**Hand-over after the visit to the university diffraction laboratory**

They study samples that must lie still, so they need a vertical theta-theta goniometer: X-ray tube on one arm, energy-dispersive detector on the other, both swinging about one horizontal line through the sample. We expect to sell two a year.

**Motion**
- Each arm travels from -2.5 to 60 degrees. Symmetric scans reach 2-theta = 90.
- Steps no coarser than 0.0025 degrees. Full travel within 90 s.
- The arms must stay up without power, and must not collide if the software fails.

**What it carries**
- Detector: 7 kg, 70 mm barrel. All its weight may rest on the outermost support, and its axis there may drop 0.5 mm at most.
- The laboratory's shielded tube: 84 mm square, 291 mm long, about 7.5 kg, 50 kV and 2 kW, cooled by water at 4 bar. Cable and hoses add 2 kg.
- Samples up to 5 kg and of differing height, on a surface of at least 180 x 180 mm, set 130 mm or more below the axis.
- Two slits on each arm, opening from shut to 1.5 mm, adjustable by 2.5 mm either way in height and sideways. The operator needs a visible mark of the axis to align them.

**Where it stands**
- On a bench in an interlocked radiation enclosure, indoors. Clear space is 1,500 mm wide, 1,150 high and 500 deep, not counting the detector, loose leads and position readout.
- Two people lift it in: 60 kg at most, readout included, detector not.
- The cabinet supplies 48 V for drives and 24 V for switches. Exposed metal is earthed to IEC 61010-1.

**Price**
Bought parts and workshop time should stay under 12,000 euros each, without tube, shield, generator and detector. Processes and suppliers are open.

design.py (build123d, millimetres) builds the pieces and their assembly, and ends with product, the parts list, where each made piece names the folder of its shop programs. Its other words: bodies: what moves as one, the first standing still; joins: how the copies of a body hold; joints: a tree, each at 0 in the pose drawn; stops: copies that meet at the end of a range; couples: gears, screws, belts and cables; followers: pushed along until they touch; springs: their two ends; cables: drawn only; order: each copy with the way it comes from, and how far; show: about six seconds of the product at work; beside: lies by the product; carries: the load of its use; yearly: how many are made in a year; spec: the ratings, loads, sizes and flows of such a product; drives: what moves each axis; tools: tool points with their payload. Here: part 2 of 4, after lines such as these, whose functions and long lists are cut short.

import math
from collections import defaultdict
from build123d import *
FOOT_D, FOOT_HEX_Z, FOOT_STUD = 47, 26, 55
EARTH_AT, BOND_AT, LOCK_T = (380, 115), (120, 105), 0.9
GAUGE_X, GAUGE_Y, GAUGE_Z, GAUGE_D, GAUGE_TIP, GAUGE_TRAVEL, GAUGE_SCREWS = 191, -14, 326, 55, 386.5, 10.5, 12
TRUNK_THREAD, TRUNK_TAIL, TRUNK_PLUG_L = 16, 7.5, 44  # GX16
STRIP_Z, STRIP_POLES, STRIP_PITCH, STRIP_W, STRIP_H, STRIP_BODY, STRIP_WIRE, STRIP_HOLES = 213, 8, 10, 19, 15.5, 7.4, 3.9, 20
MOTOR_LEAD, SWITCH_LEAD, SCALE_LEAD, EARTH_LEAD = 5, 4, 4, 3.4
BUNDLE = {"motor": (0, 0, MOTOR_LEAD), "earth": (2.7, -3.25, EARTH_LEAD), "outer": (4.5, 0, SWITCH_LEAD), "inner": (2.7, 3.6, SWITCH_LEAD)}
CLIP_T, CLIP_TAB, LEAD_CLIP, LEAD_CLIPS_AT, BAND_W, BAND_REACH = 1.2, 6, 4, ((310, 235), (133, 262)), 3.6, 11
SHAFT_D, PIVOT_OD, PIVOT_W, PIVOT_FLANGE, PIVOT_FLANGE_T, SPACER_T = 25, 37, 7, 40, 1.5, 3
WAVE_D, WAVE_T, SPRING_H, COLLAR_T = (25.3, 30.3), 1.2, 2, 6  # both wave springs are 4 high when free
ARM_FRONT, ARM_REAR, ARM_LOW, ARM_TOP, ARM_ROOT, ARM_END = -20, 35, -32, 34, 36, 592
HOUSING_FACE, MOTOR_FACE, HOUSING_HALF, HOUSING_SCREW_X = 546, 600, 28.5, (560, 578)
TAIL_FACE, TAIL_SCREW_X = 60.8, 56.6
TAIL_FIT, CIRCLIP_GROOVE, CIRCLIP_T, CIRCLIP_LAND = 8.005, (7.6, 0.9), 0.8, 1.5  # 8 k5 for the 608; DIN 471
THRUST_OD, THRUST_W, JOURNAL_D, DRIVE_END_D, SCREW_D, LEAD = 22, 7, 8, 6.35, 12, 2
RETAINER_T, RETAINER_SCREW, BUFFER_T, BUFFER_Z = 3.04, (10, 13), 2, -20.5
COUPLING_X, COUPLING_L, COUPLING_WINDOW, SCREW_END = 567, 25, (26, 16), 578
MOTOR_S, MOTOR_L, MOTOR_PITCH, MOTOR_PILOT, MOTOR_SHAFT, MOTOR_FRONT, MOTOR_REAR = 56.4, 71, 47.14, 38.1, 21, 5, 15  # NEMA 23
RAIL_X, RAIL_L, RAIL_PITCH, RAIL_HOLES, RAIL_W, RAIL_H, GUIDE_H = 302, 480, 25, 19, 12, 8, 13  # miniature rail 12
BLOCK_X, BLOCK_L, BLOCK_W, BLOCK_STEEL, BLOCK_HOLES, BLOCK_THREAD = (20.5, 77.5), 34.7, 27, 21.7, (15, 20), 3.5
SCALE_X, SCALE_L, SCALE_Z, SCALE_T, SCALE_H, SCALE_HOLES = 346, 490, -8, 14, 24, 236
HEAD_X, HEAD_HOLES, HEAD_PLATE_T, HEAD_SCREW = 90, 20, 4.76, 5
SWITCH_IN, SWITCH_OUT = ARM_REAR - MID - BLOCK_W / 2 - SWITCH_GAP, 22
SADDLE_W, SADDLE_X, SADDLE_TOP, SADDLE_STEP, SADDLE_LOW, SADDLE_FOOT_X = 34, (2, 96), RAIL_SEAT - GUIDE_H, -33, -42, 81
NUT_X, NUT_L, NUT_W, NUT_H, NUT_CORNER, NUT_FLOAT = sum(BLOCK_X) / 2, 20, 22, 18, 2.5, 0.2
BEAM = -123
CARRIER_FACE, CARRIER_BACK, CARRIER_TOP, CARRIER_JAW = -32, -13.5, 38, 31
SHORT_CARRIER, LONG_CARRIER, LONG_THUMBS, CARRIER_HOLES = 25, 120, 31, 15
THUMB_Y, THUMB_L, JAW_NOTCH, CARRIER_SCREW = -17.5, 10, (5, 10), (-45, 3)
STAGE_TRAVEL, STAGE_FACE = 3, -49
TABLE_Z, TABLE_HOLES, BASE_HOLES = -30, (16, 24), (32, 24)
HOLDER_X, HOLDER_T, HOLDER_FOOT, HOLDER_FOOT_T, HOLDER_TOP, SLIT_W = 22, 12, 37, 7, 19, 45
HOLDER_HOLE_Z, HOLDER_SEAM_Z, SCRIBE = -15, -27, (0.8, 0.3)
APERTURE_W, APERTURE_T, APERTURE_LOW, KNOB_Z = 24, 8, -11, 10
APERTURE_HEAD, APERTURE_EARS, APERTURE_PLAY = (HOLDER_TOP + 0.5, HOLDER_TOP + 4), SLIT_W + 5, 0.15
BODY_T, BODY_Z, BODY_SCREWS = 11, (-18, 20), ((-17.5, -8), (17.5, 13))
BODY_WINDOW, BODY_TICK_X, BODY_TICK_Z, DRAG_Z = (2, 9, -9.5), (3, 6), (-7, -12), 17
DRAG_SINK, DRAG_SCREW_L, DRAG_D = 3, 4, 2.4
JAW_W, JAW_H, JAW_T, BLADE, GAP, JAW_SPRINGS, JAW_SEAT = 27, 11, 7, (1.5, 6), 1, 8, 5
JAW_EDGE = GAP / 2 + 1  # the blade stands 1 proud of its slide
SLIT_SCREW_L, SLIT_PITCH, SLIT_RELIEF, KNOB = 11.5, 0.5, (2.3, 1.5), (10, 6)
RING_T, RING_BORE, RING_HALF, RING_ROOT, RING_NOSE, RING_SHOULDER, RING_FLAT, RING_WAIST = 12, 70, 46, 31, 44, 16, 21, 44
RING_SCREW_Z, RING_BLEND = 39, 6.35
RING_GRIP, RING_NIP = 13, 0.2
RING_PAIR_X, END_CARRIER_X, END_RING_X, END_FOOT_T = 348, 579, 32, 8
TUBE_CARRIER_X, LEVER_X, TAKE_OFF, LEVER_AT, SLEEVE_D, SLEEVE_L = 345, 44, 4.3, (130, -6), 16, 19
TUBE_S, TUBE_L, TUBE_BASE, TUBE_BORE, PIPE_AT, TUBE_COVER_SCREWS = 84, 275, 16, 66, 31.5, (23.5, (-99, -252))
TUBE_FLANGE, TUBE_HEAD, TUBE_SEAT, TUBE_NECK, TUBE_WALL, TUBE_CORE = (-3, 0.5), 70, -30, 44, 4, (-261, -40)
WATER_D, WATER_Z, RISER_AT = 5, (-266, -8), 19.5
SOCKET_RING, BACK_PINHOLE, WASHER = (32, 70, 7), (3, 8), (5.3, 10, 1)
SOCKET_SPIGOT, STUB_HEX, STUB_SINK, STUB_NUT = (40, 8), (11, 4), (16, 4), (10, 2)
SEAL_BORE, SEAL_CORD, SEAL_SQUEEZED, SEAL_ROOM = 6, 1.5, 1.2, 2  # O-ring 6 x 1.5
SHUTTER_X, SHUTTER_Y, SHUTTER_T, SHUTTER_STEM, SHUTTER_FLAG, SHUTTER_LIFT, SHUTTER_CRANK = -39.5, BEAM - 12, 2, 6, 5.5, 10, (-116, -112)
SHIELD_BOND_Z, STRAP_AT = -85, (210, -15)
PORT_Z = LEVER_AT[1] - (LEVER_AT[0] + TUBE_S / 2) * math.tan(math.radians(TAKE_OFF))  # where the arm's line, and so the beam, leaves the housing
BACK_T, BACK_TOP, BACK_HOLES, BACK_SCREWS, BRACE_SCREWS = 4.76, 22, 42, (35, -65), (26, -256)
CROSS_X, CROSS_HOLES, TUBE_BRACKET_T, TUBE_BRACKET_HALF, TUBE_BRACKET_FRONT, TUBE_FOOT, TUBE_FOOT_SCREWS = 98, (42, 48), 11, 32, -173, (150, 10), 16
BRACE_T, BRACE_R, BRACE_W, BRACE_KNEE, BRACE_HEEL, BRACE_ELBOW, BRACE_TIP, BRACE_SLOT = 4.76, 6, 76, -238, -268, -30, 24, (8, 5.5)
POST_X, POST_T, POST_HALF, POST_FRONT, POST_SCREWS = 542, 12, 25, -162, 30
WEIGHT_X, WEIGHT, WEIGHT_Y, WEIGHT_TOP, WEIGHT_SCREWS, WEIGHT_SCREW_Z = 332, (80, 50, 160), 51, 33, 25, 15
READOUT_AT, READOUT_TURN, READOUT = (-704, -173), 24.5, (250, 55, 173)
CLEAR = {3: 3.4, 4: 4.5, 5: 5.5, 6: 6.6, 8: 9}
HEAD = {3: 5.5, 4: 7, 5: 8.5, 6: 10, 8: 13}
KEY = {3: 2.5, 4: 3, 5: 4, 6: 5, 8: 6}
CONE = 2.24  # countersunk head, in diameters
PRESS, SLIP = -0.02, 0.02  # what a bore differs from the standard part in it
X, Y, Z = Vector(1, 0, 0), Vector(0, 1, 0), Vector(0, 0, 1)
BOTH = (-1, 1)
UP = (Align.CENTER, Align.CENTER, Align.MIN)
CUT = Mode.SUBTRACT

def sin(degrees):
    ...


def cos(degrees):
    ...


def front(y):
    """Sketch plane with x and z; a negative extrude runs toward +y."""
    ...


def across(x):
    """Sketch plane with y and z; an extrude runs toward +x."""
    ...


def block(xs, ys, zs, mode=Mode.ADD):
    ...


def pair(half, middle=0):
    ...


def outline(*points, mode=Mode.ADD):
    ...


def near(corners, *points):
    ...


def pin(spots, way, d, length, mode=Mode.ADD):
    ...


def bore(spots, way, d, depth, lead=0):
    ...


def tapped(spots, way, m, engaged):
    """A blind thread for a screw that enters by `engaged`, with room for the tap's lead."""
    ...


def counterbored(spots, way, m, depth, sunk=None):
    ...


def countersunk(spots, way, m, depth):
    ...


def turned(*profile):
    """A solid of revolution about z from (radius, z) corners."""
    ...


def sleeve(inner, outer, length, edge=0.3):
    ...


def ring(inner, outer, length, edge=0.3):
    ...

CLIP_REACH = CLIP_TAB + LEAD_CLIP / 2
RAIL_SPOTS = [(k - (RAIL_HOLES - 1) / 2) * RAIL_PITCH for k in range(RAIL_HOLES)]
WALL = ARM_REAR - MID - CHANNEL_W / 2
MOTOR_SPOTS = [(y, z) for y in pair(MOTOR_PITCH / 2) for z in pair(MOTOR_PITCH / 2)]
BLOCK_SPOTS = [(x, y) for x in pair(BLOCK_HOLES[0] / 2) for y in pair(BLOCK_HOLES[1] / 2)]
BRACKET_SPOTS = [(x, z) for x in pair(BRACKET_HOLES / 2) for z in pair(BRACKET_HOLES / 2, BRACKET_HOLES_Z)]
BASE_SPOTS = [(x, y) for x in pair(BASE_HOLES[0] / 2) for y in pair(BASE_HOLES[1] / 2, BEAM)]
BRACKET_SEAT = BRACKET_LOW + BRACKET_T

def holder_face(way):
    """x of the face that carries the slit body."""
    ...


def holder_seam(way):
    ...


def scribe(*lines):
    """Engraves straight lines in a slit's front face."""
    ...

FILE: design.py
def holder(way):
    face, wide, foot = holder_face(way), pair(SLIT_W / 2, BEAM), TABLE_Z + HOLDER_FOOT_T
    with BuildPart() as part:
        block((-way * HOLDER_X, way * (HOLDER_FOOT - HOLDER_X)), wide, (TABLE_Z, foot))
        block((face - HOLDER_T, face), wide, (foot, HOLDER_TOP))
        with BuildSketch(across(face)), Locations((BEAM, APERTURE_LOW + HOLDER_TOP)):
            RectangleRounded(APERTURE_W, 2 * HOLDER_TOP, 2.5)
        extrude(amount=-APERTURE_T, mode=CUT)
        bore([(face, BEAM, 0)], -X, 9, HOLDER_T)
        bore([(face, BEAM + y, z) for y, z in BODY_SCREWS], -X, 3, HOLDER_T)
        bore([(face - HOLDER_T / 2 + 0.5, wide[0], KNOB_Z)], Y, 3, SLIT_W / 2)
        bore([(face - HOLDER_T / 2, wide[0], HOLDER_HOLE_Z)], Y, 2, 5)
        scribe(holder_seam(way)[:2], holder_seam(way)[1:])
        counterbored([(way * TABLE_HOLES[0] / 2, y, foot) for y in pair(TABLE_HOLES[1] / 2, BEAM)], -Z, 3, HOLDER_FOOT_T)
    return part.part


def make_slit_holder_a():
    return holder(1)


def make_slit_holder_b():
    return holder(-1)


def make_aperture_plate():
    """Its head goes in one way up only, and stands out on both sides of the holder for finger and thumb."""
    a, b = BEAM - APERTURE_W / 2 + 0.1, BEAM + APERTURE_W / 2
    under, top = APERTURE_HEAD
    with BuildPart() as plate:
        with BuildSketch(across(-APERTURE_T)) as face:
            outline((a, APERTURE_LOW), (b, APERTURE_LOW), (b, under), (a, under))
            fillet(face.vertices().group_by(Axis.Y)[0], 3)
            with Locations((BEAM, (under + top) / 2)):
                RectangleRounded(APERTURE_EARS, top - under, 0.5)
            with Locations((a, under - 2.5), (b, under - 2.5)):  # reliefs for the cutter
                Circle(2.5, mode=CUT)
        extrude(amount=APERTURE_T - APERTURE_PLAY)
        bore([(0, BEAM, 0)], -X, 4.5, APERTURE_T)
    return plate.part


BODY_TICKS = [[(x, z) for x in BODY_TICK_X] for z in BODY_TICK_Z]
DRAG_MOUTH = Vector(BODY_T / 2, BEAM - SLIT_W / 2, DRAG_Z)
DRAG_L = (SLIT_W - 3) / 2 - DRAG_SINK - DRAG_SCREW_L


def make_slit_body():
    low, high = -JAW_EDGE - JAW_H, JAW_EDGE + JAW_H + GAP
    with BuildPart() as body:
        block((0, BODY_T), pair(SLIT_W / 2, BEAM), BODY_Z)
        with BuildSketch(across(0)), Locations((BEAM, (low + high) / 2)):
            RectangleRounded(JAW_W, high - low, 2.5)
        extrude(amount=JAW_T, mode=CUT)
        bore([(BODY_T, BEAM, 0)], -X, 9, BODY_T, 0.8)
        counterbored([(BODY_T, BEAM + y, z) for y, z in BODY_SCREWS], -X, 3, BODY_T)
        bore([(BODY_T / 2, BEAM, BODY_Z[1])], -Z, 3, BODY_Z[1])
        for d, depth in ((CLEAR[3], DRAG_SINK), (3, DRAG_SINK + DRAG_SCREW_L + 1.5), (2.5, SLIT_W / 2)):
            bore([DRAG_MOUTH], Y, d, depth)
        with BuildSketch(front(DRAG_MOUTH.Y)), Locations((0, BODY_WINDOW[2])):
            RectangleRounded(2 * BODY_WINDOW[0], BODY_WINDOW[1], 1.2)
        extrude(amount=-BODY_WINDOW[0], mode=CUT)
        scribe(*BODY_TICKS)
    return body.part


def make_friction_plug():
    """A set screw presses it on the gap screw's thread: 30 N give about 15 N mm, 3 N at the knob's rim."""
    return turned((0, 0), (DRAG_D / 2, 0), (DRAG_D / 2, DRAG_L), (0, DRAG_L))


JAW_SPRING_X = (JAW_T - BLADE[0]) / 2


def make_jaw_slide():
    with BuildPart() as slide:
        with BuildSketch(across(0.04)) as face:
            outline((0.04 - JAW_W / 2, 0), (JAW_W / 2 - 0.04, 0), (JAW_W / 2 - 0.04, JAW_H), (0.04 - JAW_W / 2, JAW_H))
            fillet(face.vertices().group_by(Axis.Y)[-1], 3)
        extrude(amount=JAW_T - 0.08)
        block((JAW_T - BLADE[0] - 0.1, JAW_T), pair(JAW_W / 2), (0, BLADE[1] - 1), CUT)
        bore([(JAW_SPRING_X, y, 0) for y in pair(JAW_SPRINGS)], Z, 3.3, JAW_SEAT)
    return slide.part


def make_jaw_blade():
    with BuildPart() as blade:
        with BuildSketch(across(JAW_T - BLADE[0] - 0.1)):
            outline((-10, -1), (10, -1), (10, BLADE[1] - 1), (-10, BLADE[1] - 1))
        extrude(amount=BLADE[0])
        chamfer(blade.edges().filter_by(Axis.Y).group_by(Axis.Z)[0].sort_by(Axis.X)[0], 0.7)
    return blade.part


JAW_SPRING = {"wire": 0.3, "outer": 3, "active_coils": 12, "free_length": 17, "fitted_length": 2 * (JAW_EDGE + JAW_SEAT)}


def make_jaw_spring():
    r = JAW_SPRING["outer"] / 2
    return turned((r - JAW_SPRING["wire"], 0), (r, 0), (r, JAW_SPRING["fitted_length"]), (r - JAW_SPRING["wire"], JAW_SPRING["fitted_length"]))


def make_slit_screw():
    tip, root, width, r, high, e = -SLIT_SCREW_L, SLIT_RELIEF[0] / 2, SLIT_RELIEF[1], KNOB[0] / 2, KNOB[1], 0.4
    return turned((0, tip), (1.5 - e, tip), (1.5, tip + e), (1.5, -width), (root, -width), (root, 0), (r - e, 0), (r, e), (r, high - e), (r - e, high), (0, high))


def detector_ring(foot):
    half = [(CARRIER_FACE, RING_ROOT), (CARRIER_FACE - END_FOOT_T - 7, RING_ROOT), (BEAM, RING_WAIST)]
    half = half if foot else half[::2]
    with BuildPart() as part:
        with BuildSketch(across(-RING_T / 2)):
            outline(*half, *[(y, -z) for y, z in half[::-1]])
        extrude(amount=RING_T)
        if foot:
            block((RING_T / 2, END_RING_X + SHORT_CARRIER / 2 - 1), (CARRIER_FACE - END_FOOT_T, CARRIER_FACE), pair(RING_ROOT))
            fillet(part.edges().sort_by_distance((RING_T / 2, CARRIER_FACE - END_FOOT_T, 0))[0], RING_BLEND)
            bore([(END_RING_X, CARRIER_FACE, z) for z in pair(CARRIER_HOLES)], -Y, 5, END_FOOT_T)
        else:
            tapped([(0, CARRIER_FACE, z) for z in pair(CARRIER_HOLES)], -Y, 5, 9.5)
        bore([(RING_T / 2, BEAM, 0)], -X, RING_BORE, RING_T)
        tapped([(0, BEAM, z) for z in pair(RING_SCREW_Z)], Y, 4, 7)
    return part.part


def make_ring_cap():
    """A little less than half of the bore, so that its screws nip the detector's 70 mm tube."""
    half = [(BEAM, RING_WAIST), (BEAM - RING_SHOULDER, RING_HALF), (BEAM - RING_NOSE, RING_FLAT)]
    with BuildPart() as cap:
        with BuildSketch(across(-RING_T / 2)):
            outline(*half, *[(y, -z) for y, z in half[::-1]])
        extrude(amount=RING_T)
        bore([(RING_T / 2, BEAM + RING_NIP, 0)], -X, RING_BORE, RING_T)
        counterbored([(0, BEAM - RING_NOSE, z) for z in pair(RING_SCREW_Z)], Y, 4, RING_NOSE, RING_NOSE - RING_GRIP)
    return cap.part


def make_detector_ring():
    return detector_ring(False)


def make_end_ring():
    return detector_ring(True)


# ---------------------------------------------------------------- tube mount
ON_ARM = Pos(TUBE_CARRIER_X + LEVER_X, 0, 0) * Rot(0, TAKE_OFF, 0) * Pos(-LEVER_AT[0], 0, -LEVER_AT[1])  # the tube's frame on its arm
CROSS_SPOTS = [(y, z) for y in pair(CROSS_HOLES[0] / 2, BEAM) for z in pair(CROSS_HOLES[1] / 2, LEVER_AT[1])]
BACK_SPOTS = [(y, z) for y in pair(CROSS_HOLES[0] / 2, BEAM) for z in pair(BACK_HOLES / 2, LEVER_AT[1])]
FOOT_SPOTS = [(LEVER_AT[0] - z * sin(TAKE_OFF), LEVER_AT[1] + z * cos(TAKE_OFF)) for z in pair(TUBE_FOOT_SCREWS)]
BACK_FACE = TUBE_S / 2 + BACK_T
TUBE_SIDE_SPOTS = [(y, z) for half, z in (BACK_SCREWS, BRACE_SCREWS) for y in pair(half, BEAM)]


def make_tube_bracket():
    wall, seat = CROSS_X + TUBE_BRACKET_T, CARRIER_FACE - TUBE_FOOT[1]
    with BuildPart() as bracket:
        with BuildSketch(Plane.XY.offset(LEVER_AT[1] - TUBE_BRACKET_HALF)) as plan:
            outline((CROSS_X, CARRIER_FACE), (CROSS_X, TUBE_BRACKET_FRONT), (wall, TUBE_BRACKET_FRONT), (wall, seat), (TUBE_FOOT[0], seat), (TUBE_FOOT[0], CARRIER_FACE))
            fillet(near(plan.vertices(), (wall, seat)), 10)
        extrude(amount=2 * TUBE_BRACKET_HALF)
        counterbored([(wall, y, z) for y, z in CROSS_SPOTS], -X, 4, TUBE_BRACKET_T)
        bore([(LEVER_AT[0], seat, LEVER_AT[1])], Y, CLEAR[8], TUBE_FOOT[1])
        bore([(x, seat, z) for x, z in FOOT_SPOTS], Y, CLEAR[5], TUBE_FOOT[1])
    return bracket.part


def make_lever_sleeve():
    return sleeve(CLEAR[8], SLEEVE_D, SLEEVE_L)


def make_tube_back():
    with BuildPart() as back:
        with BuildSketch(across(TUBE_S / 2)), Locations((BEAM, (BACK_TOP - TUBE_L - TUBE_BASE) / 2)):
            RectangleRounded(TUBE_S - 2, BACK_TOP + TUBE_L + TUBE_BASE, 2)
        extrude(amount=BACK_T)
        countersunk([(TUBE_S / 2, y, z) for y, z in BACK_SPOTS], X, 4, BACK_T)
        bore([(TUBE_S / 2, y, z) for y, z in TUBE_SIDE_SPOTS], X, CLEAR[5], BACK_T)
        bore([(TUBE_S / 2, y, z + BACK_PINHOLE[1]) for y, z in TUBE_SIDE_SPOTS[:2]], X, BACK_PINHOLE[0], BACK_T)
    return back.part


def brace_line():
    """Corners of the brace's middle line on the arm: heel, knee, elbow, tip."""
    low = [(ON_ARM * Pos(BACK_FACE + BRACE_T / 2, 0, z)).position for z in (BRACE_HEEL, BRACE_KNEE)]
    x = POST_X - (POST_T + BRACE_T) / 2
    return [(p.X, p.Z) for p in low] + [(x, BRACE_ELBOW), (x, BRACE_TIP)]


def make_brace():
    with BuildPart() as brace:
        with BuildSketch(front(BEAM - BRACE_W / 2)):
            with BuildLine():
                FilletPolyline(*brace_line(), radius=BRACE_R + BRACE_T / 2)
            trace(line_width=BRACE_T)
        extrude(amount=-BRACE_W)
        # slots let the cross stage move 1.5 each way before the screws are tightened
        with BuildSketch(Plane(ON_ARM * across(BACK_FACE).location)), Locations(*TUBE_SIDE_SPOTS[2:]):
            SlotOverall(*BRACE_SLOT, rotation=90)
        extrude(amount=BRACE_T, mode=CUT)
        with BuildSketch(across(POST_X - POST_T / 2)), Locations(*[(y, 0) for y in pair(POST_SCREWS, BEAM)]):
            SlotOverall(*BRACE_SLOT)
        extrude(amount=-BRACE_T, mode=CUT)
    return brace.part


def make_brace_post():
    heel = SHORT_CARRIER / 2
    with BuildPart() as post:
        with BuildSketch(Plane.XY.offset(-POST_HALF)):
            with BuildLine():
                Polyline((POST_T / 2, CARRIER_FACE - 12), (POST_T / 2, POST_FRONT), (-POST_T / 2, POST_FRONT), (-POST_T / 2, CARRIER_FACE), (heel, CARRIER_FACE), (heel, CARRIER_FACE - 3))
                TangentArc((POST_T / 2, CARRIER_FACE - 12), (heel, CARRIER_FACE - 3), tangent=(0, 1))
            make_face()
        extrude(amount=2 * POST_HALF, dir=Z)
        tapped([(0, CARRIER_FACE, z) for z in pair(CARRIER_HOLES)], -Y, 5, 9.5)
        bore([(POST_T / 2, y, 0) for y in pair(POST_SCREWS, BEAM)], -X, 5, POST_T)
    return post.part


WEIGHT_GRIP = 60 - (WEIGHT_Y - ARM_REAR) - WALL + 0.5  # brass under the heads of its M8 x 60 screws


def make_balance_weight():
    """Hangs behind the arm, against the twist of the tube in front of it."""
    with BuildPart() as weight:
        block(pair(WEIGHT[0] / 2), (WEIGHT_Y, WEIGHT_Y + WEIGHT[1]), (WEIGHT_TOP - WEIGHT[2], WEIGHT_TOP))
        chamfer(weight.edges().filter_by(Axis.Y), 1)
        counterbored([(x, WEIGHT_Y + WEIGHT[1], WEIGHT_SCREW_Z) for x in pair(WEIGHT_SCREWS)], -Y, 8, WEIGHT[1], WEIGHT[1] - WEIGHT_GRIP)
    return weight.part


def make_weight_sleeve():
    return sleeve(CLEAR[8], SLEEVE_D, WEIGHT_Y - ARM_REAR)


# ---------------------------------------------------------------- standard parts
def socket(z, across_flats, depth):
    with BuildSketch(Plane.XY.offset(z)) as hexagon:
        RegularPolygon(across_flats / 2, 6, major_radius=False)
    extrude(hexagon.sketch, amount=-depth, mode=CUT)


def make_cap_screw(m, length):
    r, e = HEAD[m] / 2, 0.1 * m
    with BuildPart() as screw:
        add(turned((0, -length), (m / 2 - e, -length), (m / 2, e - length), (m / 2, 0), (r, 0), (r, m - e), (r - e, m), (0, m)))
        socket(m, KEY[m], 0.55 * m)
    return screw.part


def make_flat_screw(m, length):
    r, e = CONE * m / 2, 0.1 * m
    with BuildPart() as screw:
        add(turned((0, -length), (m / 2 - e, -length), (m / 2, e - length), (m / 2, m / 2 - r), (r, 0), (0, 0)))
        socket(0, KEY[m] - 0.5, 0.44 * m)
    return screw.part


def make_pan_screw(m, length):
    with BuildPart() as screw:
        add(turned((0, -length), (0.4 * m, -length), (m / 2, 0.1 * m - length), (m / 2, 0), (m, 0), (m, 0.35 * m), (0.85 * m, 0.62 * m), (0.6 * m, 0.78 * m), (0, 0.78 * m)))
        block(pair(0.55 * m), pair(0.12 * m), (0.35 * m, m), CUT)
        block(pair(0.12 * m), pair(0.55 * m), (0.35 * m, m), CUT)
    return screw.part


def make_set_screw(m, length):
    with BuildPart() as screw:
        add(turned((0, -length), (0.4 * m, -length), (m / 2, 0.1 * m - length), (m / 2, 0), (0, 0)))
        socket(0, m / 2, 0.6 * m)
    return screw.part


def make_dowel(d, length):
    e = 0.1 * d
    return turned((0, 0), (d / 2 - e, 0), (d / 2, e), (d / 2, length - e), (d / 2 - e, length), (0, length))


def make_nut(m, across_flats, height):
    with BuildPart() as nut:
        with BuildSketch():
            RegularPolygon(across_flats / 2, 6, major_radius=False)
        extrude(amount=height)
        r, e = across_flats / 2 - 0.1, 0.15 * height
        add(turned((m / 2, 0), (r, 0), (1.2 * r, e), (1.2 * r, height - e), (r, height), (m / 2, height)), mode=Mode.INTERSECT)
    return nut.part


def make_thumb_screw():
    return turned((0, -THUMB_L), (1.6, -THUMB_L), (2, 0.4 - THUMB_L), (2, 0), (4, 0), (4, 6), (7.6, 6), (8, 6.4), (8, 9.1), (7.6, 9.5), (0, 9.5))


def make_pivot_bearing_outer():
    a, b, f = 16.4, PIVOT_OD / 2, PIVOT_FLANGE / 2
    return turned((a, 0), (f, 0), (f, PIVOT_FLANGE_T), (b, PIVOT_FLANGE_T), (b, PIVOT_W - 0.3), (b - 0.3, PIVOT_W), (15.3, PIVOT_W), (15.3, PIVOT_W - 0.5), (14.45, PIVOT_W - 0.5), (14.45, 0.5), (a, 0.5))


def wave_spring(height):
    rise = (height - WAVE_T) / 2
    edges = [Edge.make_spline([(d / 2 * cos(a), d / 2 * sin(a), rise + rise * cos(3 * a)) for a in range(0, 360, 10)], periodic=True) for d in WAVE_D]
    with BuildPart() as spring:
        extrude(Face.make_surface_from_curves(*edges), amount=WAVE_T, dir=Z)
    return spring.part


def make_inner_wave_spring():
    return wave_spring(SPACER_T)


def make_outer_wave_spring():
    return wave_spring(SPRING_H)


def make_o_ring():
    with BuildPart() as seal:
        Torus((SEAL_BORE + SEAL_CORD) / 2, SEAL_CORD / 2)
    return seal.part


def make_buffer():
    return turned((0, 0), (6, 0), (5.05, -BUFFER_T), (0, -BUFFER_T))


def make_foot_stud():
    with BuildPart() as stud:
        add(turned((0, FOOT_HEX_Z), (4, FOOT_HEX_Z), (4, FOOT_HEX_Z + FOOT_STUD - 0.7), (3.3, FOOT_HEX_Z + FOOT_STUD), (0, FOOT_HEX_Z + FOOT_STUD)))
        with BuildSketch(Plane.XY.offset(FOOT_HEX_Z)):
            RegularPolygon(5.5, 6, major_radius=False)
        extrude(amount=-6)
        pin([(0, 0, 8)], Z, 9, FOOT_HEX_Z - 14)
    return stud.part


def make_foot_pad():
    r = FOOT_D / 2
    with BuildPart() as pad:
        with BuildSketch(Plane.XZ) as section:
            outline((0, 0), (r, 0), (r, 9), (14, 11.5), (11, 19.5), (4.5, 19.5), (4.5, 8), (0, 8))
            fillet(near(section.vertices(), (r, 9), (14, 11.5), (11, 19.5)), 3)
        revolve(axis=Axis.Z)
    return pad.part


def motor_section(x0, x1, grooves=True):
    with BuildPart() as body:
        block((x0, x1), pair(MOTOR_S / 2), pair(MOTOR_S / 2))
        chamfer(body.edges().filter_by(Axis.X), 3)
        if grooves:
            for y, z in MOTOR_SPOTS:
                with Locations(Plane((x0, y, z), x_dir=(0, y, z), z_dir=X)):
                    Cylinder(4.8, x1 - x0, align=UP, mode=CUT)
                    Box(20, 9.6, x1 - x0, align=(Align.MIN, Align.CENTER, Align.MIN), mode=CUT)
    return body.part


def make_motor_flange():
    with BuildPart() as flange:
        add(motor_section(0, MOTOR_FRONT, False))
        pin([(0, 0, 0)], -X, MOTOR_PILOT, 1.6)
        bore([(-1.6, 0, 0)], X, 8.1, 10)
        bore([(0, y, z) for y, z in MOTOR_SPOTS], X, 5.2, MOTOR_FRONT)
    return flange.part


def make_motor_stator():
    with BuildPart() as stator:
        add(motor_section(MOTOR_FRONT, MOTOR_L - MOTOR_REAR))
        bore([(MOTOR_FRONT, 0, 0)], X, 36.4, MOTOR_L)
    return stator.part


def make_motor_end():
    with BuildPart() as end:
        add(motor_section(MOTOR_L - MOTOR_REAR, MOTOR_L))
        bore([(MOTOR_L, 0, 0)], -X, 8.1, MOTOR_REAR, 0.8)
    return end.part


def make_motor_rotor():
    with BuildPart() as rotor:
        pin([(-MOTOR_SHAFT, 0, 0)], X, DRIVE_END_D, MOTOR_SHAFT)
        pin([(-1.6, 0, 0)], X, 8, MOTOR_L + 0.6)
        pin([(MOTOR_FRONT + 0.1, 0, 0)], X, 36, MOTOR_L - MOTOR_REAR - MOTOR_FRONT - 0.2)
        block((-MOTOR_SHAFT, 15 - MOTOR_SHAFT), pair(4), (DRIVE_END_D / 2 - 0.5, 4), CUT)
    return rotor.part


def make_coupling():
    folds = [(r, z) for k in range(3) for r, z in ((8, 8 + 3 * k), (8, 9 + 3 * k), (9.5, 9 + 3 * k), (9.5, 10 + 3 * k), (8, 10 + 3 * k))]
    a = DRIVE_END_D / 2
    with BuildPart() as coupling:
        add(turned((a, 0), (10, 0), (10, 8), *folds, (8, 17), (10, 17), (10, COUPLING_L), (a, COUPLING_L), (a, 17), (6.5, 17), (6.5, 8), (a, 8)))
        bore([(10, 6.5, z) for z in (4, COUPLING_L - 4)], -X, 4.5, 6)
    return coupling.part


TAIL_BACK = TAIL_FACE - THRUST_W


def make_lead_screw():
    a, b, c, fit, root = JOURNAL_D / 2, SCREW_D / 2, DRIVE_END_D / 2, TAIL_FIT / 2, CIRCLIP_GROOVE[0] / 2
    groove = TAIL_BACK - CIRCLIP_GROOVE[1]
    tail = groove - CIRCLIP_LAND
    return turned((0, tail), (fit - 0.4, tail), (fit, tail + 0.4), (fit, groove), (root, groove), (root, TAIL_BACK), (fit, TAIL_BACK), (fit, TAIL_FACE),
                  (b, TAIL_FACE), (b, HOUSING_FACE), (a, HOUSING_FACE), (a, COUPLING_X - 1), (c, COUPLING_X - 1), (c, SCREW_END - 0.4), (c - 0.4, SCREW_END), (0, SCREW_END))


def make_tail_bearing_outer():
    """Its shields lie below the rings' faces."""
    with BuildPart() as outer:
        add(ring(13, THRUST_OD, THRUST_W))
        for z, way in ((0, Z), (THRUST_W, -Z)):
            bore([(0, 0, z)], way, 19, 0.4)
    return outer.part

def make_circlip():
    r = CIRCLIP_GROOVE[0] / 2
    with BuildPart() as clip:
        with BuildSketch():
            with Locations((0, 0.3)):
                Circle(r + 1.2)
            with Locations((0, -r - 0.8)):
                Rectangle(6.6, 4.8)
            Circle(r + 3.2, mode=Mode.INTERSECT)
            Circle(r, mode=CUT)
            Rectangle(1.8, 3 * r, align=(Align.CENTER, Align.MAX), mode=CUT)
        extrude(amount=CIRCLIP_T)
        bore([(x, -r - 1.6, 0) for x in pair(2.1)], Z, 1.2, CIRCLIP_T)
    return clip.part


def make_lead_nut():
    with BuildPart() as nut:
        Box(NUT_L, NUT_W, NUT_H)
        chamfer(nut.edges().filter_by(Axis.Z), NUT_CORNER)
        bore([(-NUT_L / 2, 0, 0)], X, SCREW_D, NUT_L)
    return nut.part


def make_rail():
    with BuildPart() as rail:
        block(pair(RAIL_L / 2), pair(RAIL_W / 2), (0, -RAIL_H))
        chamfer(rail.edges().filter_by(Axis.X, reverse=True), 0.8)
        for s in BOTH:
            block(pair(RAIL_L / 2), (s * (RAIL_W / 2 - 1), s * RAIL_W / 2), (-4.5, -6.5), CUT)
        bore([(x, 0, 0) for x in RAIL_SPOTS], -Z, 3.5, RAIL_H)
        bore([(x, 0, -RAIL_H) for x in RAIL_SPOTS], Z, 6, 4.5)
    return rail.part


def make_rail_block():
    side = RAIL_W / 2 + 0.03
    with BuildPart() as carriage:
        block(pair(BLOCK_L / 2), pair(BLOCK_W / 2), (-3, -GUIDE_H))
        block(pair(BLOCK_L / 2), pair(side), (0, -RAIL_H - 0.05), CUT)
        for s in BOTH:
            block(pair(BLOCK_L / 2), (s * (side - 1), s * side), (-4.53, -6.47))
        bore([(x, y, -GUIDE_H) for x, y in BLOCK_SPOTS], Z, 3, BLOCK_THREAD)
    return carriage.part


def make_scale_housing():
    with BuildPart() as scale:
        block(pair(SCALE_L / 2), (0, SCALE_T), pair(SCALE_H / 2))
        block(pair(SCALE_L / 2 - 17), pair(2.05, SCALE_T / 2), (-SCALE_H / 2, 8), CUT)
        counterbored([(x, SCALE_T, 0) for x in pair(SCALE_HOLES)], -Y, 4, SCALE_T, 5.5)
    return scale.part


def make_scale_head():
    high = SCALE_Z - SCALE_H / 2 - SADDLE_STEP
    with BuildPart() as head:
        block(pair(HEAD_HOLES + 8), pair(SCALE_T / 2 - 0.3), (0, high - 0.5))
        block(pair(15), pair(2), (0, high + 18))
        bore([(x, 0, 0) for x in pair(HEAD_HOLES)], Z, 4, 9)
    return head.part


def make_limit_switch():
    return turned((0, -SWITCH_IN), (4, -SWITCH_IN), (4, SWITCH_OUT - 4), (3, SWITCH_OUT - 4), (3, SWITCH_OUT), (0, SWITCH_OUT))


# Earth lug
RING_TERMINAL_BARE_HOLE = 4.3  # hole in the palm
RING_TERMINAL_BARE_B = 8  # palm width
RING_TERMINAL_BARE_T = 1.6  # palm thickness
RING_TERMINAL_BARE_L = 18  # length overall
RING_TERMINAL_BARE_TUBE = 4.2  # tube diameter
RING_TERMINAL_BARE_INNER = 2.6  # tube bore
RING_TERMINAL_BARE_BARREL = 7  # tube length for the crimp


def make_ring_terminal_bare_lug():
    end = RING_TERMINAL_BARE_L - RING_TERMINAL_BARE_B / 2
    with BuildPart() as lug:
        with BuildSketch():
            Circle(RING_TERMINAL_BARE_B / 2)
            with Locations((RING_TERMINAL_BARE_B / 4, 0)):
                Rectangle(RING_TERMINAL_BARE_B / 2 + 0.2, RING_TERMINAL_BARE_B)
            Circle(RING_TERMINAL_BARE_HOLE / 2, mode=Mode.SUBTRACT)
        extrude(amount=RING_TERMINAL_BARE_T)
        with BuildSketch(Plane.YZ.offset(RING_TERMINAL_BARE_B / 2)):  # the flat palm opens into the tube
            with Locations((0, RING_TERMINAL_BARE_T / 2)):
                RectangleRounded(RING_TERMINAL_BARE_B, RING_TERMINAL_BARE_T, 0.2 * RING_TERMINAL_BARE_T)
        with BuildSketch(Plane.YZ.offset(end - RING_TERMINAL_BARE_BARREL)):
            with Locations((0, RING_TERMINAL_BARE_TUBE / 2)):
                RectangleRounded(RING_TERMINAL_BARE_TUBE, RING_TERMINAL_BARE_TUBE, RING_TERMINAL_BARE_TUBE / 2 - 0.02)  # as good as round
        loft()
        with BuildSketch(Plane.YZ.offset(end - RING_TERMINAL_BARE_BARREL)):
            with Locations((0, RING_TERMINAL_BARE_TUBE / 2)):
                Circle(RING_TERMINAL_BARE_TUBE / 2)
        extrude(amount=RING_TERMINAL_BARE_BARREL)
        with BuildSketch(Plane.YZ.offset(end)):
            with Locations((0, RING_TERMINAL_BARE_TUBE / 2)):
                Circle(RING_TERMINAL_BARE_INNER / 2)
        extrude(amount=-RING_TERMINAL_BARE_BARREL, mode=Mode.SUBTRACT)
        with Locations((end - RING_TERMINAL_BARE_BARREL + 1.3, 0, RING_TERMINAL_BARE_TUBE)):
            Cylinder(0.8, RING_TERMINAL_BARE_TUBE, mode=Mode.SUBTRACT)  # to see that the wire is home
    return lug.part


def make_lock_washer():
    with BuildPart() as washer:
        Cylinder(3.8, LOCK_T, align=UP)
        bore([(0, 0, 0)], Z, 4.1, LOCK_T)
        block((0, 4), pair(0.15), (0, LOCK_T), CUT)
    return washer.part


def make_lead_clip():
    r, middle = LEAD_CLIP / 2, (LEAD_CLIP / 2 + CLIP_T, CLIP_REACH)
    with BuildPart() as clip:
        with BuildSketch(across(-5)):
            outline((0, -5), (2 * CLIP_T, -5), (2 * CLIP_T, middle[1]), (0, middle[1]))
            with Locations(middle):
                Circle(r + CLIP_T)
                Circle(r, mode=CUT)
        extrude(amount=10)
        bore([(0, 0, 0)], Y, 4.4, 2 * CLIP_T)
    return clip.part


BUNDLE_UP = CLIP_T + MOTOR_LEAD / 2


def taut(leads, grow):
    """The face within a band that is drawn round these leads."""
    rounds = [(Vector(BUNDLE_UP + u, BAND_REACH + v), d / 2 + grow) for u, v, d in (BUNDLE[lead] for lead in leads)]
    spans = list(zip(rounds, rounds[1:] + rounds[:1]))
    normals = [math.degrees(math.atan2((b - a).Y, (b - a).X) - math.acos((ra - rb) / (b - a).length)) for (a, ra), (b, rb) in spans]
    with BuildSketch(mode=Mode.PRIVATE) as face:
        with BuildLine():
            for ((a, ra), (b, rb)), before, after in zip(spans, normals[-1:] + normals, normals):
                arc = CenterArc(a, ra, before, (after - before) % 360)
                Line(arc @ 1, b + Vector(cos(after), sin(after)) * rb)
        make_face()
    return face.sketch


def cable_tie(*leads):
    """Drawn tight, with its tail cut off; its eye takes an M4 screw."""
    with BuildPart() as tie:
        block(pair(4), (0, 2 * CLIP_T), (-4, BAND_REACH - 1))
        fillet(tie.edges().filter_by(Axis.Y).group_by(Axis.Z)[0], 3.5)
        with BuildSketch(across(-BAND_W / 2)):
            add(taut(leads, CLIP_T))
        extrude(amount=BAND_W)
        with BuildSketch(across(-4)):
            add(taut(leads, 0))
        extrude(amount=8, mode=CUT)
        bore([(0, 0, 0)], Y, 4.4, 2 * CLIP_T)
    return tie.part


def make_arm_clip():
    return cable_tie("motor", "outer")


def make_bundle_clip():
    return cable_tie(*BUNDLE)


def make_socket():
    r = TRUNK_THREAD / 2
    return turned((0, -TRUNK_TAIL), (r, -TRUNK_TAIL), (r, -2.5), (9.5, -2.5), (9.5, 0), (r, 0), (r, 11.5), (6.6, 11.5), (6.6, 1), (0, 1))


def make_socket_plug():
    r = TRUNK_THREAD / 2
    return turned((0, 1.5), (6.5, 1.5), (6.5, 11.5), (r, 11.5), (r, 5.5), (9.3, 5.5), (9.3, 15), (7.5, 15), (7.5, 30), (5.5, 36), (5.5, TRUNK_PLUG_L), (0, TRUNK_PLUG_L))


def make_lead_socket(thread, tail, flange, proud, mouth, deep):
    """Its flange bears on z = 0, and the plug comes from +z."""
    r, floor = thread / 2, proud - deep
    with BuildPart() as body:
        add(turned((0, -tail), (r - 2, -tail), (r - 2, 3 - tail), (r, 3 - tail), (r, 0), (flange / 2, 0), (flange / 2, proud), (mouth / 2, proud), (mouth / 2, floor), (0, floor)))
        pin([(mouth / 4, 0, floor)], Z, 1, 3)  # key
    return body.part


def make_lead_plug(thread, entered, across_body, length):
    r, b = thread / 2, across_body / 2
    with BuildPart() as body:
        add(turned((0, -entered), (r, -entered), (r, 0), (b, 0), (b, 0.3 * length), (b - 1, 0.3 * length), (b - 1, 0.8 * length), (b - 2.5, length), (0, length)))
        bore([(thread / 4, 0, -entered)], Z, 1.2, 3)  # keyway
    return body.part


STRIP_POLE_X = [(k - (STRIP_POLES - 1) / 2) * STRIP_PITCH for k in range(STRIP_POLES)]


def make_terminal_strip():
    towers = [(x, y, 0) for x in STRIP_POLE_X for y in pair(STRIP_W / 4)]
    with BuildPart() as strip:
        block((STRIP_POLE_X[0], STRIP_POLE_X[-1]), pair(2.8), (0, 2.5))
        for x in STRIP_POLE_X:
            block(pair(STRIP_PITCH / 2 - 0.5, x), pair(STRIP_W / 2), (0, STRIP_BODY))
        pin(towers, Z, 6.9, STRIP_H)
        bore([Vector(tower) + Z * STRIP_H for tower in towers], -Z, 5.3, 1.5)
        bore([(x, -STRIP_W / 2, STRIP_WIRE) for x in STRIP_POLE_X], Y, 3.5, STRIP_W)
        bore([(x, 0, 0) for x in pair(STRIP_HOLES)], Z, 3.2, STRIP_BODY)
    return strip.part


def micrometer(spot, way, length):
    pin([spot], way, 6.5, length)
    pin([Vector(spot) + way * (length - 7)], way, 10, 7)
    with Locations(Plane(Vector(spot) + way * length, z_dir=way).rotated(tuple(way * 35))):
        Box(8, 0.8, 1.6, mode=CUT)


LIFT_HALF = 24


def make_lift_base():
    end = LIFT_HALF + STAGE_TRAVEL
    with BuildPart() as base:
        block(pair(20), (-40, CARRIER_FACE), (-end - 3, end + 4))
        for z in ((-end - 3, -end), (end, end + 4)):
            block(pair(20), (STAGE_FACE + 0.5, -40), z)
        block(pair(6), (-43, -40), pair(end))
        pin([(x, -44, end + 4) for x in pair(15.5)], Z, 5.5, 4)
        block(pair(7), (STAGE_FACE + 0.5, -38), (end + 4, end + 8))
        bore([(0, CARRIER_FACE, z) for z in pair(CARRIER_HOLES)], -Y, 5, 7.5)
    return base.part


def make_lift_table():
    with BuildPart() as table:
        block(pair(20), (STAGE_FACE, -40.05), pair(LIFT_HALF))
        block(pair(6.03), (-43.05, -40), pair(LIFT_HALF), CUT)
        bore([(x, STAGE_FACE, z) for x, z in BRACKET_SPOTS], Y, 3, 7)
    return table.part


def make_lift_micrometer():
    with BuildPart() as head:
        micrometer((0, -44, LIFT_HALF + STAGE_TRAVEL + 8), Z, 28)
    return head.part


SHIFT_HALF = 16


def make_shift_base():
    end, deck = SHIFT_HALF + STAGE_TRAVEL, BRACKET_SEAT + 8
    with BuildPart() as base:
        block(pair(22), pair(end + 3, BEAM), (BRACKET_SEAT, deck))
        for s in BOTH:
            block(pair(22), (BEAM + s * end, BEAM + s * (end + 3)), (deck, TABLE_Z - 0.4))
        block(pair(4), pair(end, BEAM), (deck, deck + 3))
        bore([(x, y, BRACKET_SEAT) for x, y in BASE_SPOTS], Z, 3, 7)
    return base.part


def make_shift_table():
    deck = BRACKET_SEAT + 8
    with BuildPart() as table:
        block(pair(22), pair(SHIFT_HALF, BEAM), (deck + 0.05, TABLE_Z))
        block(pair(4.03), pair(SHIFT_HALF, BEAM), (deck, deck + 3.05), CUT)
        for s in BOTH:  # the seam over the base
            block((s * 20, s * 22), pair(SHIFT_HALF, BEAM), (deck, deck + 1.5), CUT)
        bore([(x, y, TABLE_Z) for x in pair(TABLE_HOLES[0] / 2) for y in pair(TABLE_HOLES[1] / 2, BEAM)], -Z, 3, 6)
    return table.part


SHIFT_FRONT = BEAM - SHIFT_HALF - STAGE_TRAVEL - 3


def make_shift_micrometer():
    with BuildPart() as head:
        pin([(0, SHIFT_FRONT, -37.5)], -Y, 9.5, 5)
        micrometer((0, SHIFT_FRONT, -37.5), -Y, 37)
    return head.part


def make_stage_screw():
    with BuildPart() as screw:
        add(turned((0, 0), (2.6, 0), (2.6, 0.8), (1.8, 1.5), (0, 1.5)))
        socket(1.5, 2, 1)
    return screw.part


CROSS_SCREWS = [(66, BEAM - 32, z) for z in (-41, -20, -2, 18, 38)] + [(90, BEAM - 44, z) for z in pair(24, LEVER_AT[1])]
CROSS_SCREW_HEAD = (5, 2)


def make_cross_screw():
    d, high = CROSS_SCREW_HEAD
    with BuildPart() as screw:
        add(turned((0, -high), (d / 2, -high), (d / 2, -0.3), (d / 2 - 0.3, 0), (0, 0)))
        socket(0, 2, 1.2)
    return screw.part


def make_cross_stage():
    middle, split = LEVER_AT[1], 72
    with BuildPart() as stage:
        block((BACK_FACE, 58), pair(32, BEAM), pair(31, middle))
        block((58, 59), pair(27, BEAM), pair(31, middle))
        block((59, split), pair(32, BEAM), (-46, 44))
        for z in ((-46, -39), (33, 44)):
            block((51, 77), pair(30, BEAM), z)
        block((split, 85), pair(32, BEAM), pair(31, middle))
        block((85, 86), pair(32, BEAM), pair(26, middle))
        block((86, CROSS_X), pair(38, BEAM), pair(31, middle))
        block((74, 96), (BEAM - 44, BEAM - 32), pair(30, middle))
        for spot, way, length in (((59, BEAM, 44), Z, 22), ((82, BEAM - 44, middle), -Y, 27)):
            pin([spot], way, 9, length)
            pin([Vector(spot) + way * (length - 11)], way, 17, 11)
            bore([Vector(spot) + way * length], -way, 7, 1)
        bore(CROSS_SCREWS, Y, CROSS_SCREW_HEAD[0] + 0.4, CROSS_SCREW_HEAD[1])
        bore([(CROSS_X, y, z) for y, z in CROSS_SPOTS], -X, 4, 8)
        bore([(BACK_FACE, y, z) for y, z in BACK_SPOTS], X, 4, 9)
    return stage.part


LEVER_STUD = 40


def make_lever_stud():
    with BuildPart() as stud:
        add(turned((0, -LEVER_STUD), (3.2, -LEVER_STUD), (4, 0.8 - LEVER_STUD), (4, 0), (8, 0), (8, 8), (5.5, 8), (5.5, 30.5), (0, 30.5)))
        block(pair(5.5), pair(0.7), (29, 31), CUT)
    return stud.part


def make_lever_handle():
    with BuildPart() as lever:
        for x, z, w, h in ((0, 22, 15, 12), (24, 28, 13, 9), (52, 37, 11.5, 8), (78, 43, 10.5, 7.5)):
            with BuildSketch(Plane((x, 0, z), x_dir=Y, z_dir=X)):
                Ellipse(w / 2, h / 2)
        loft()
        with Locations((0, 0, 8)):
            Cone(11, 9.7, 23, align=UP)
        bore([(0, 0, 0)], Z, 11, 40)
    return lever.part


PIPES = [(s * PIPE_AT, BEAM + s * PIPE_AT) for s in BOTH]
RISERS = [(s * RISER_AT, BEAM + s * RISER_AT) for s in BOTH]
TUBE_DOWEL = (RISER_AT, BEAM - RISER_AT, TUBE_SEAT)
TUBE_CORNERS = [(x, y) for x in pair(PIPE_AT) for y in pair(PIPE_AT, BEAM)]
DRY_CORNERS = [corner for corner in TUBE_CORNERS if corner not in PIPES]
COVER_SPOTS = [(x, z) for x in pair(TUBE_COVER_SCREWS[0]) for z in TUBE_COVER_SCREWS[1]]
SHUTTER_SPOTS = [(-TUBE_S / 2, BEAM + y, z) for y, z in ((2, -115), (-14, -250))]
SHIELD_STUD = (0, BEAM + TUBE_S / 2, SHIELD_BOND_Z)
FILTER_AT, FILTER_T, FILTER_PLATE_T, PORT_D = Vector(-TUBE_S / 2, BEAM, -37), 7, 3, 8
FILTER_HUB, FILTER_RIM, FILTER_PEG, FOIL, FOIL_SEAT = 12, (16, 1.5), FILTER_AT + Y * 15, (11, 0.3), 2
FILTER_PLACES = [FILTER_AT + Vector(0, sin(a), cos(a)) * (PORT_Z - FILTER_AT.Z) for a in range(0, 360, 90)]
TUBE_FRONT, TUBE_END, PIPE_L, PIPE_NOSE, SHUTTER_FACE = BEAM - TUBE_S / 2, -TUBE_L - TUBE_BASE, 58, 5, 56


def shutter_slide(play=0, lift=0, mode=Mode.ADD):
    """Flag, stem, crank and plunger; with play and lift, the room that they move in."""
    thick, wide, middle = pair(SHUTTER_T / 2 + play, SHUTTER_X), pair(SHUTTER_STEM / 2 + play, SHUTTER_Y), -(SHUTTER_FACE + TUBE_S / 2) / 2
    block(thick, (wide[0], BEAM + SHUTTER_FLAG + play), (PORT_Z - SHUTTER_FLAG, PORT_Z + SHUTTER_FLAG + lift), mode)
    block(thick, wide, (SHUTTER_CRANK[0], PORT_Z), mode)
    block((middle, SHUTTER_X), wide, (SHUTTER_CRANK[0], SHUTTER_CRANK[1] + lift), mode)
    pin([(middle, SHUTTER_Y, SHUTTER_CRANK[1] + lift)], -Z, 8 + 2 * play, 40 + lift, mode)


def make_shutter_blade():
    """Its tungsten flag covers the port until the solenoid lifts it; a spring in the box and its weight shut it."""
    with BuildPart() as blade:
        shutter_slide()
    return blade.part


def make_tube_housing():
    """Water comes in at one corner of the foot, rises in a pipe inside the shield, crosses the tube's head and falls in the other."""
    cover_holes, side_holes = [(x, TUBE_FRONT, z) for x, z in COVER_SPOTS], [(TUBE_S / 2, y, z) for y, z in TUBE_SIDE_SPOTS]
    with BuildPart() as housing:
        block(pair(TUBE_S / 2), pair(TUBE_S / 2, BEAM), (-TUBE_L, 0))
        chamfer(housing.edges().filter_by(Axis.Z), 1)
        block(pair(TUBE_S / 2 - 2), pair(TUBE_S / 2 - 2, BEAM), TUBE_FLANGE, CUT)
        bore([(0, BEAM, 0)], -Z, TUBE_HEAD + 2 * SLIP, -TUBE_SEAT)
        # core, with a boss behind each thread and a rib round the shutter
        bore([(0, BEAM, TUBE_SEAT)], -Z, TUBE_NECK, TUBE_L)
        with BuildSketch(Plane.XY.offset(TUBE_CORE[0])), Locations((0, BEAM)):
            RectangleRounded(TUBE_S - 2 * TUBE_WALL, TUBE_S - 2 * TUBE_WALL, 12)
        extrude(amount=TUBE_CORE[1] - TUBE_CORE[0], mode=CUT)
        for spots, way in ((cover_holes, Y), (side_holes, -X), (SHUTTER_SPOTS, X), ([SHIELD_STUD], -Y)):
            pin(spots, way, 11, 12)
        block((-TUBE_S / 2, SHUTTER_X + 3), pair(SHUTTER_STEM, SHUTTER_Y), (SHUTTER_CRANK[0] - 3, TUBE_CORE[1]))
        shutter_slide(0.05, SHUTTER_LIFT, CUT)
        # waterways and the seats of their four O-rings
        pin([(x, y, TUBE_CORE[0]) for x, y in RISERS], Z, WATER_D + 4.5, TUBE_CORE[1] - TUBE_CORE[0])
        for pipe, riser in zip(PIPES, RISERS):
            for d, depth in ((SEAL_BORE + 2 * SEAL_SQUEEZED, SEAL_ROOM), (SEAL_BORE + 0.1, TUBE_L + WATER_Z[0] + 3)):
                bore([(*pipe, -TUBE_L)], Z, d, depth)
            bore([(*pipe, WATER_Z[0])], Vector(riser) - Vector(pipe), WATER_D, math.dist(pipe, riser))
            for d, depth in ((SEAL_BORE + 2 * SEAL_CORD, SEAL_SQUEEZED), (WATER_D + 0.5, TUBE_SEAT - WATER_Z[0] + 3)):
                bore([(*riser, TUBE_SEAT)], -Z, d, depth)
        bore([TUBE_DOWEL], -Z, 4 + SLIP, 6, 0.4)
        bore([(0, BEAM, PORT_Z)], -X, PORT_D, TUBE_S)
        with BuildSketch(front(TUBE_FRONT)), Locations((0, -135.5)):
            RectangleRounded(63, 257, 4)
        extrude(amount=-1, mode=CUT)
        bore([(x, TUBE_FRONT, z) for x in pair(35) for z in (-17, -76)], Y, 4.2, 5, 0.6)
        bore([(-35, TUBE_FRONT, -42)], Y, 2.5, 4)
        bore(cover_holes, Y, 5, 10)
        bore(side_holes, -X, 5, 10)
        bore([*SHUTTER_SPOTS, FILTER_AT], X, 4, 8.5)
        bore([FILTER_PEG], X, 3 + SLIP, 4)
        bore([SHIELD_STUD], -Y, 4, 8.5)  # the paint is masked round it
        bore([(x, y, TUBE_FLANGE[0]) for x, y in TUBE_CORNERS], -Z, 3, 8)
        bore([(x, y, -TUBE_L) for x, y in DRY_CORNERS], Z, 5, 12)
    return housing.part


def make_tube_cover():
    with BuildPart() as cover:
        with BuildSketch(front(TUBE_FRONT + 1)), Locations((0, -135.5)):
            RectangleRounded(62, 256, 3.5)
        extrude(amount=1.5)
        bore([(x, TUBE_FRONT - 0.5, z) for x, z in COVER_SPOTS], Y, CLEAR[5], 1.5)
    return cover.part


def make_tube_head_plate():
    """The flange over the tube's head: screwed down on the shield, it holds the head on its shoulder and squeezes the O-rings."""
    low, top = TUBE_FLANGE
    with BuildPart() as plate:
        block(pair(TUBE_S / 2 - 2.2), pair(TUBE_S / 2 - 2.2, BEAM), TUBE_FLANGE)
        bore([(0, BEAM, top)], -Z, TUBE_BORE, top - low)
        countersunk([(x, y, top) for x, y in TUBE_CORNERS], -Z, 3, top - low)
    return plate.part


def make_tube_base():
    with BuildPart() as base:
        block(pair(TUBE_S / 2 - 0.5), pair(TUBE_S / 2 - 0.5, BEAM), (TUBE_END, -TUBE_L))
        bore([(0, BEAM, TUBE_END)], Z, SOCKET_RING[0], TUBE_BASE)  # takes the high-voltage plug
        bore([(0, BEAM, TUBE_END)], Z, SOCKET_SPIGOT[0] + PRESS, SOCKET_SPIGOT[1] + 0.5, 0.5)
        counterbored([(x, y, TUBE_END) for x, y in DRY_CORNERS], Z, 5, TUBE_BASE)
        bore([(x, y, -TUBE_L) for x, y in PIPES], -Z, 8.1, TUBE_BASE)
        bore([(x, y, -TUBE_L) for x, y in PIPES], -Z, *STUB_SINK)  # for the stubs' lock nuts
        with BuildSketch(Plane.XY.offset(TUBE_END)), Locations(*PIPES):  # for their hexagons
            RegularPolygon(STUB_HEX[0] / 2 + 0.05, 6, major_radius=False)
        extrude(amount=STUB_HEX[1], mode=CUT)
    return base.part


def make_socket_ring():
    """The mouth of the high-voltage socket."""
    with BuildPart() as mouth:
        add(ring(*SOCKET_RING, 0.8))
        pin([(0, 0, SOCKET_RING[2] - 1)], Z, SOCKET_SPIGOT[0], SOCKET_SPIGOT[1] + 1)
        bore([(0, 0, 0)], Z, SOCKET_RING[0], SOCKET_RING[2] + SOCKET_SPIGOT[1])
    return mouth.part


def make_x_ray_tube():
    r, neck, top = TUBE_HEAD / 2, TUBE_NECK / 2 - 0.5, TUBE_FLANGE[0]
    with BuildPart() as tube:
        with Locations((0, BEAM, 0)):
            add(turned((0, top), (r, top), (r, TUBE_SEAT + 0.5), (r - 0.5, TUBE_SEAT), (neck, TUBE_SEAT), (neck, -255), (20, -TUBE_L), (14, -TUBE_L), (14, -215), (0, -215)))
        pin([TUBE_DOWEL], -Z, 4, 5)
        bore([(x, y, TUBE_SEAT) for x, y in RISERS], Z, WATER_D + 0.5, WATER_Z[1] - TUBE_SEAT + 3)
        bore([(*RISERS[0], WATER_Z[1])], Vector(1, 1, 0), WATER_D, math.dist(*RISERS))
        bore([(-r, BEAM, PORT_Z)], X, PORT_D, 3)  # beryllium window
    return tube.part


def make_filter_plate():
    with BuildPart() as plate:
        pin([FILTER_AT], -X, 70, FILTER_PLATE_T)
        pin([FILTER_AT], -X, FILTER_HUB, FILTER_T)
        pin([FILTER_AT - X * FILTER_T], X, *FILTER_RIM)
        pin([FILTER_PEG], X, 3, 3)
        bore(FILTER_PLACES[:1], -X, PORT_D, FILTER_PLATE_T)
        countersunk([FILTER_AT - X * FILTER_T], X, 4, FILTER_T)
    return plate.part


def make_filter_wheel():
    """It is turned by its rim. One place is open and three hold foils."""
    with BuildPart() as wheel:
        pin([FILTER_AT - X * FILTER_T], X, 64, FILTER_T - FILTER_PLATE_T - 0.05)
        bore([FILTER_AT], -X, FILTER_HUB + 0.06, FILTER_T)
        bore([FILTER_AT - X * FILTER_T], X, FILTER_RIM[0] + 0.4, FILTER_RIM[1])
        bore(FILTER_PLACES, -X, PORT_D, FILTER_T)
        bore([place - X * FILTER_T for place in FILTER_PLACES[1:]], X, FOIL[0] + 0.2, FOIL_SEAT)
    return wheel.part


def make_filter_foil():
    return turned((0, 0), (FOIL[0] / 2, 0), (FOIL[0] / 2, FOIL[1]), (0, FOIL[1]))


def lamp_foot(mode=Mode.ADD):
    """A T that the shutter's box holds against the shield."""
    for half, z in ((6, (-97, -94)), (9, (-100, -97))):
        block((-TUBE_S / 2 - 5, -TUBE_S / 2), pair(half, BEAM - 26), z, mode)


def make_shutter_box():
    with BuildPart() as box:
        block((-SHUTTER_FACE, -TUBE_S / 2), (TUBE_FRONT + 4, BEAM + 10), (-272, -94))
        fillet(box.edges().filter_by(Axis.Y).group_by(Axis.X)[0].sort_by(Axis.Z)[0], 3)
        counterbored([(-SHUTTER_FACE, y, z) for _, y, z in SHUTTER_SPOTS], X, 4, SHUTTER_FACE - TUBE_S / 2)
        shutter_slide(0.05, SHUTTER_LIFT, CUT)
        lamp_foot(CUT)
    return box.part


def make_shutter_lamp():
    with BuildPart() as lamp:
        block((-54, -TUBE_S / 2), (TUBE_FRONT + 4, BEAM), (-94, -83))
        chamfer(lamp.edges().filter_by(Axis.Y).group_by(Axis.X)[0].sort_by(Axis.Z)[-1], 2)
        lamp_foot()
    return lamp.part


def make_water_pipe():
    """A lock nut draws its hexagon into the base's pocket, which takes the union nut's torque and sets the room for the O-ring."""
    collar, nose = -TUBE_BASE - PIPE_L - 5, SEAL_BORE / 2
    with BuildPart() as pipe:
        add(turned((0, PIPE_NOSE), (nose - 0.3, PIPE_NOSE), (nose, PIPE_NOSE - 1), (nose, 0), (4, 0), (4, collar + 10), (4.9, collar + 9), (4.9, collar + 8.1), (4, collar + 8.1),
                   (4, collar), (4.9, collar), (4.9, collar - 3), (0, collar - 3)))
        with BuildSketch(Plane.XY.offset(-TUBE_BASE)):
            RegularPolygon(STUB_HEX[0] / 2, 6, major_radius=False)
        extrude(amount=STUB_HEX[1])
        bore([(0, 0, PIPE_NOSE)], -Z, 4.5, PIPE_NOSE + 3 - collar)
    return pipe.part


def make_water_nut():
    """A round cap under a short hexagon."""
    with BuildPart() as nut:
        add(turned((5, 0), (7.2, 0), (8, 0.8), (8, 12.4), (7.4, 13), (5, 13)))
        with Locations((0, 0, 13)):
            add(make_nut(10, 14, 7))
        pin([(0, 0, 12)], Z, 12, 8)
        bore([(0, 0, 12)], Z, 8, 8)
    return nut.part


def make_shutter_plug():
    with BuildPart() as plug:
        with BuildSketch(across(-8)):
            outline((-20, 0), (20, 0), (20, 26), (9, 46), (-9, 46), (-20, 26))
        extrude(amount=16)
        fillet(plug.edges().filter_by(Axis.X), 3)
        pin([(0, 0, 46)], Z, 11, 6)
        pin([(0, y, 26) for y in pair(16.5)], Z, 4.5, 18)
    return plug.part


def make_gauge_case():
    r = GAUGE_D / 2
    with BuildPart() as case:
        pin([(0, 0, 0)], -Y, GAUGE_D - 3, 19)
        pin([(0, -18.5, 0)], -Y, GAUGE_D, 5.5)
        bore([(0, -24, 0)], Y, GAUGE_D - 5, 3.5, 0.8)
        pin([(0, GAUGE_Y, r - 3)], Z, 8, 21)  # 8 mm stem
        pin([((r - 1) * cos(48), -21, (1 - r) * sin(48))], Vector(cos(48), 0, -sin(48)), 4, 5)
        bore([(0, GAUGE_Y, -r)], Z, 4.05, GAUGE_D + 20)
        bore([(0, 0, z) for z in pair(GAUGE_SCREWS)], -Y, 4, 7)
    return case.part


def make_gauge_dial():
    with BuildPart() as dial:
        pin([(0, -20.5, 0)], -Y, GAUGE_D - 5, 0.8)
        with BuildSketch(front(-21.3)):
            with PolarLocations(22.5, 50):
                Rectangle(2.4, 0.4)
            with PolarLocations(20.5, 10):
                Rectangle(2.4, 0.4)
            with Locations((-5, -9)):
                Circle(6)
                Circle(5.6, mode=CUT)
        extrude(amount=-0.2, mode=CUT)
    return dial.part


def make_gauge_hand():
    with BuildPart() as hand:
        with BuildSketch(front(-21.3)):
            outline((0, -0.7), (23, -0.2), (23, 0.2), (0, 0.7))
            Circle(1.8)
        extrude(amount=0.8)
    return hand.part


def make_gauge_plunger():
    top = GAUGE_TIP - GAUGE_Z
    return turned((0, -15), (2, -15), (2, top - 4), (3, top - 4), (3, top), (0, top))


def make_gauge_cap():
    r = GAUGE_D / 2 - 1.5
    return turned((0, -r), (4.4, -r), (4.4, -r - 4), (4, -r - 5), (4, -r - 19), (0, -r - 19))


KEY_ROWS = [138 - 18.3 * j for j in range(5)]
KEYS = [(READOUT[0] - 32 - 18.5 * i, z, 13) for i in range(4) for z in KEY_ROWS] + [(143, z, 22) for z in KEY_ROWS[:2]]  # middle and width
KEYPAD = ((130, 227), (2, 4), (55, 148))
READOUT_WINDOW, READOUT_SEAM = ((24, 128), (38, 146)), 22
READOUT_INLETS, SCALE_PLUG_L = {s: Vector(READOUT[0] - 60 - 20 * s, READOUT[1], 30) for s in BOTH}, 40
DATA_PORT = Vector(120, READOUT[1], 30)
CORD_AT, CORD_HOLE, MAINS_CORD = Vector(60, READOUT[1], 30), (12, 9.6), 6.8


def d_sub(middle, grip=0):
    """The keyed shell of a 9-pin D-sub, reaching 6 toward -y."""
    with BuildSketch(front(middle.Y)) as shell:
        with Locations((middle.X, middle.Z)):
            Trapezoid(17 + grip, 8.4 + grip, 80)
        fillet(shell.vertices(), 2)
    return extrude(shell.sketch, amount=6, mode=Mode.PRIVATE)


def make_scale_plug():
    with BuildPart() as plug:
        with BuildSketch(Plane.XY.offset(-7.5)) as hood:
            outline((-15.5, 0), (15.5, 0), (15.5, 20), (7, SCALE_PLUG_L), (-7, SCALE_PLUG_L), (-15.5, 20))
            fillet(hood.vertices(), 2)
        extrude(amount=15)
        add(d_sub(Vector(), 0.04))
    return plug.part
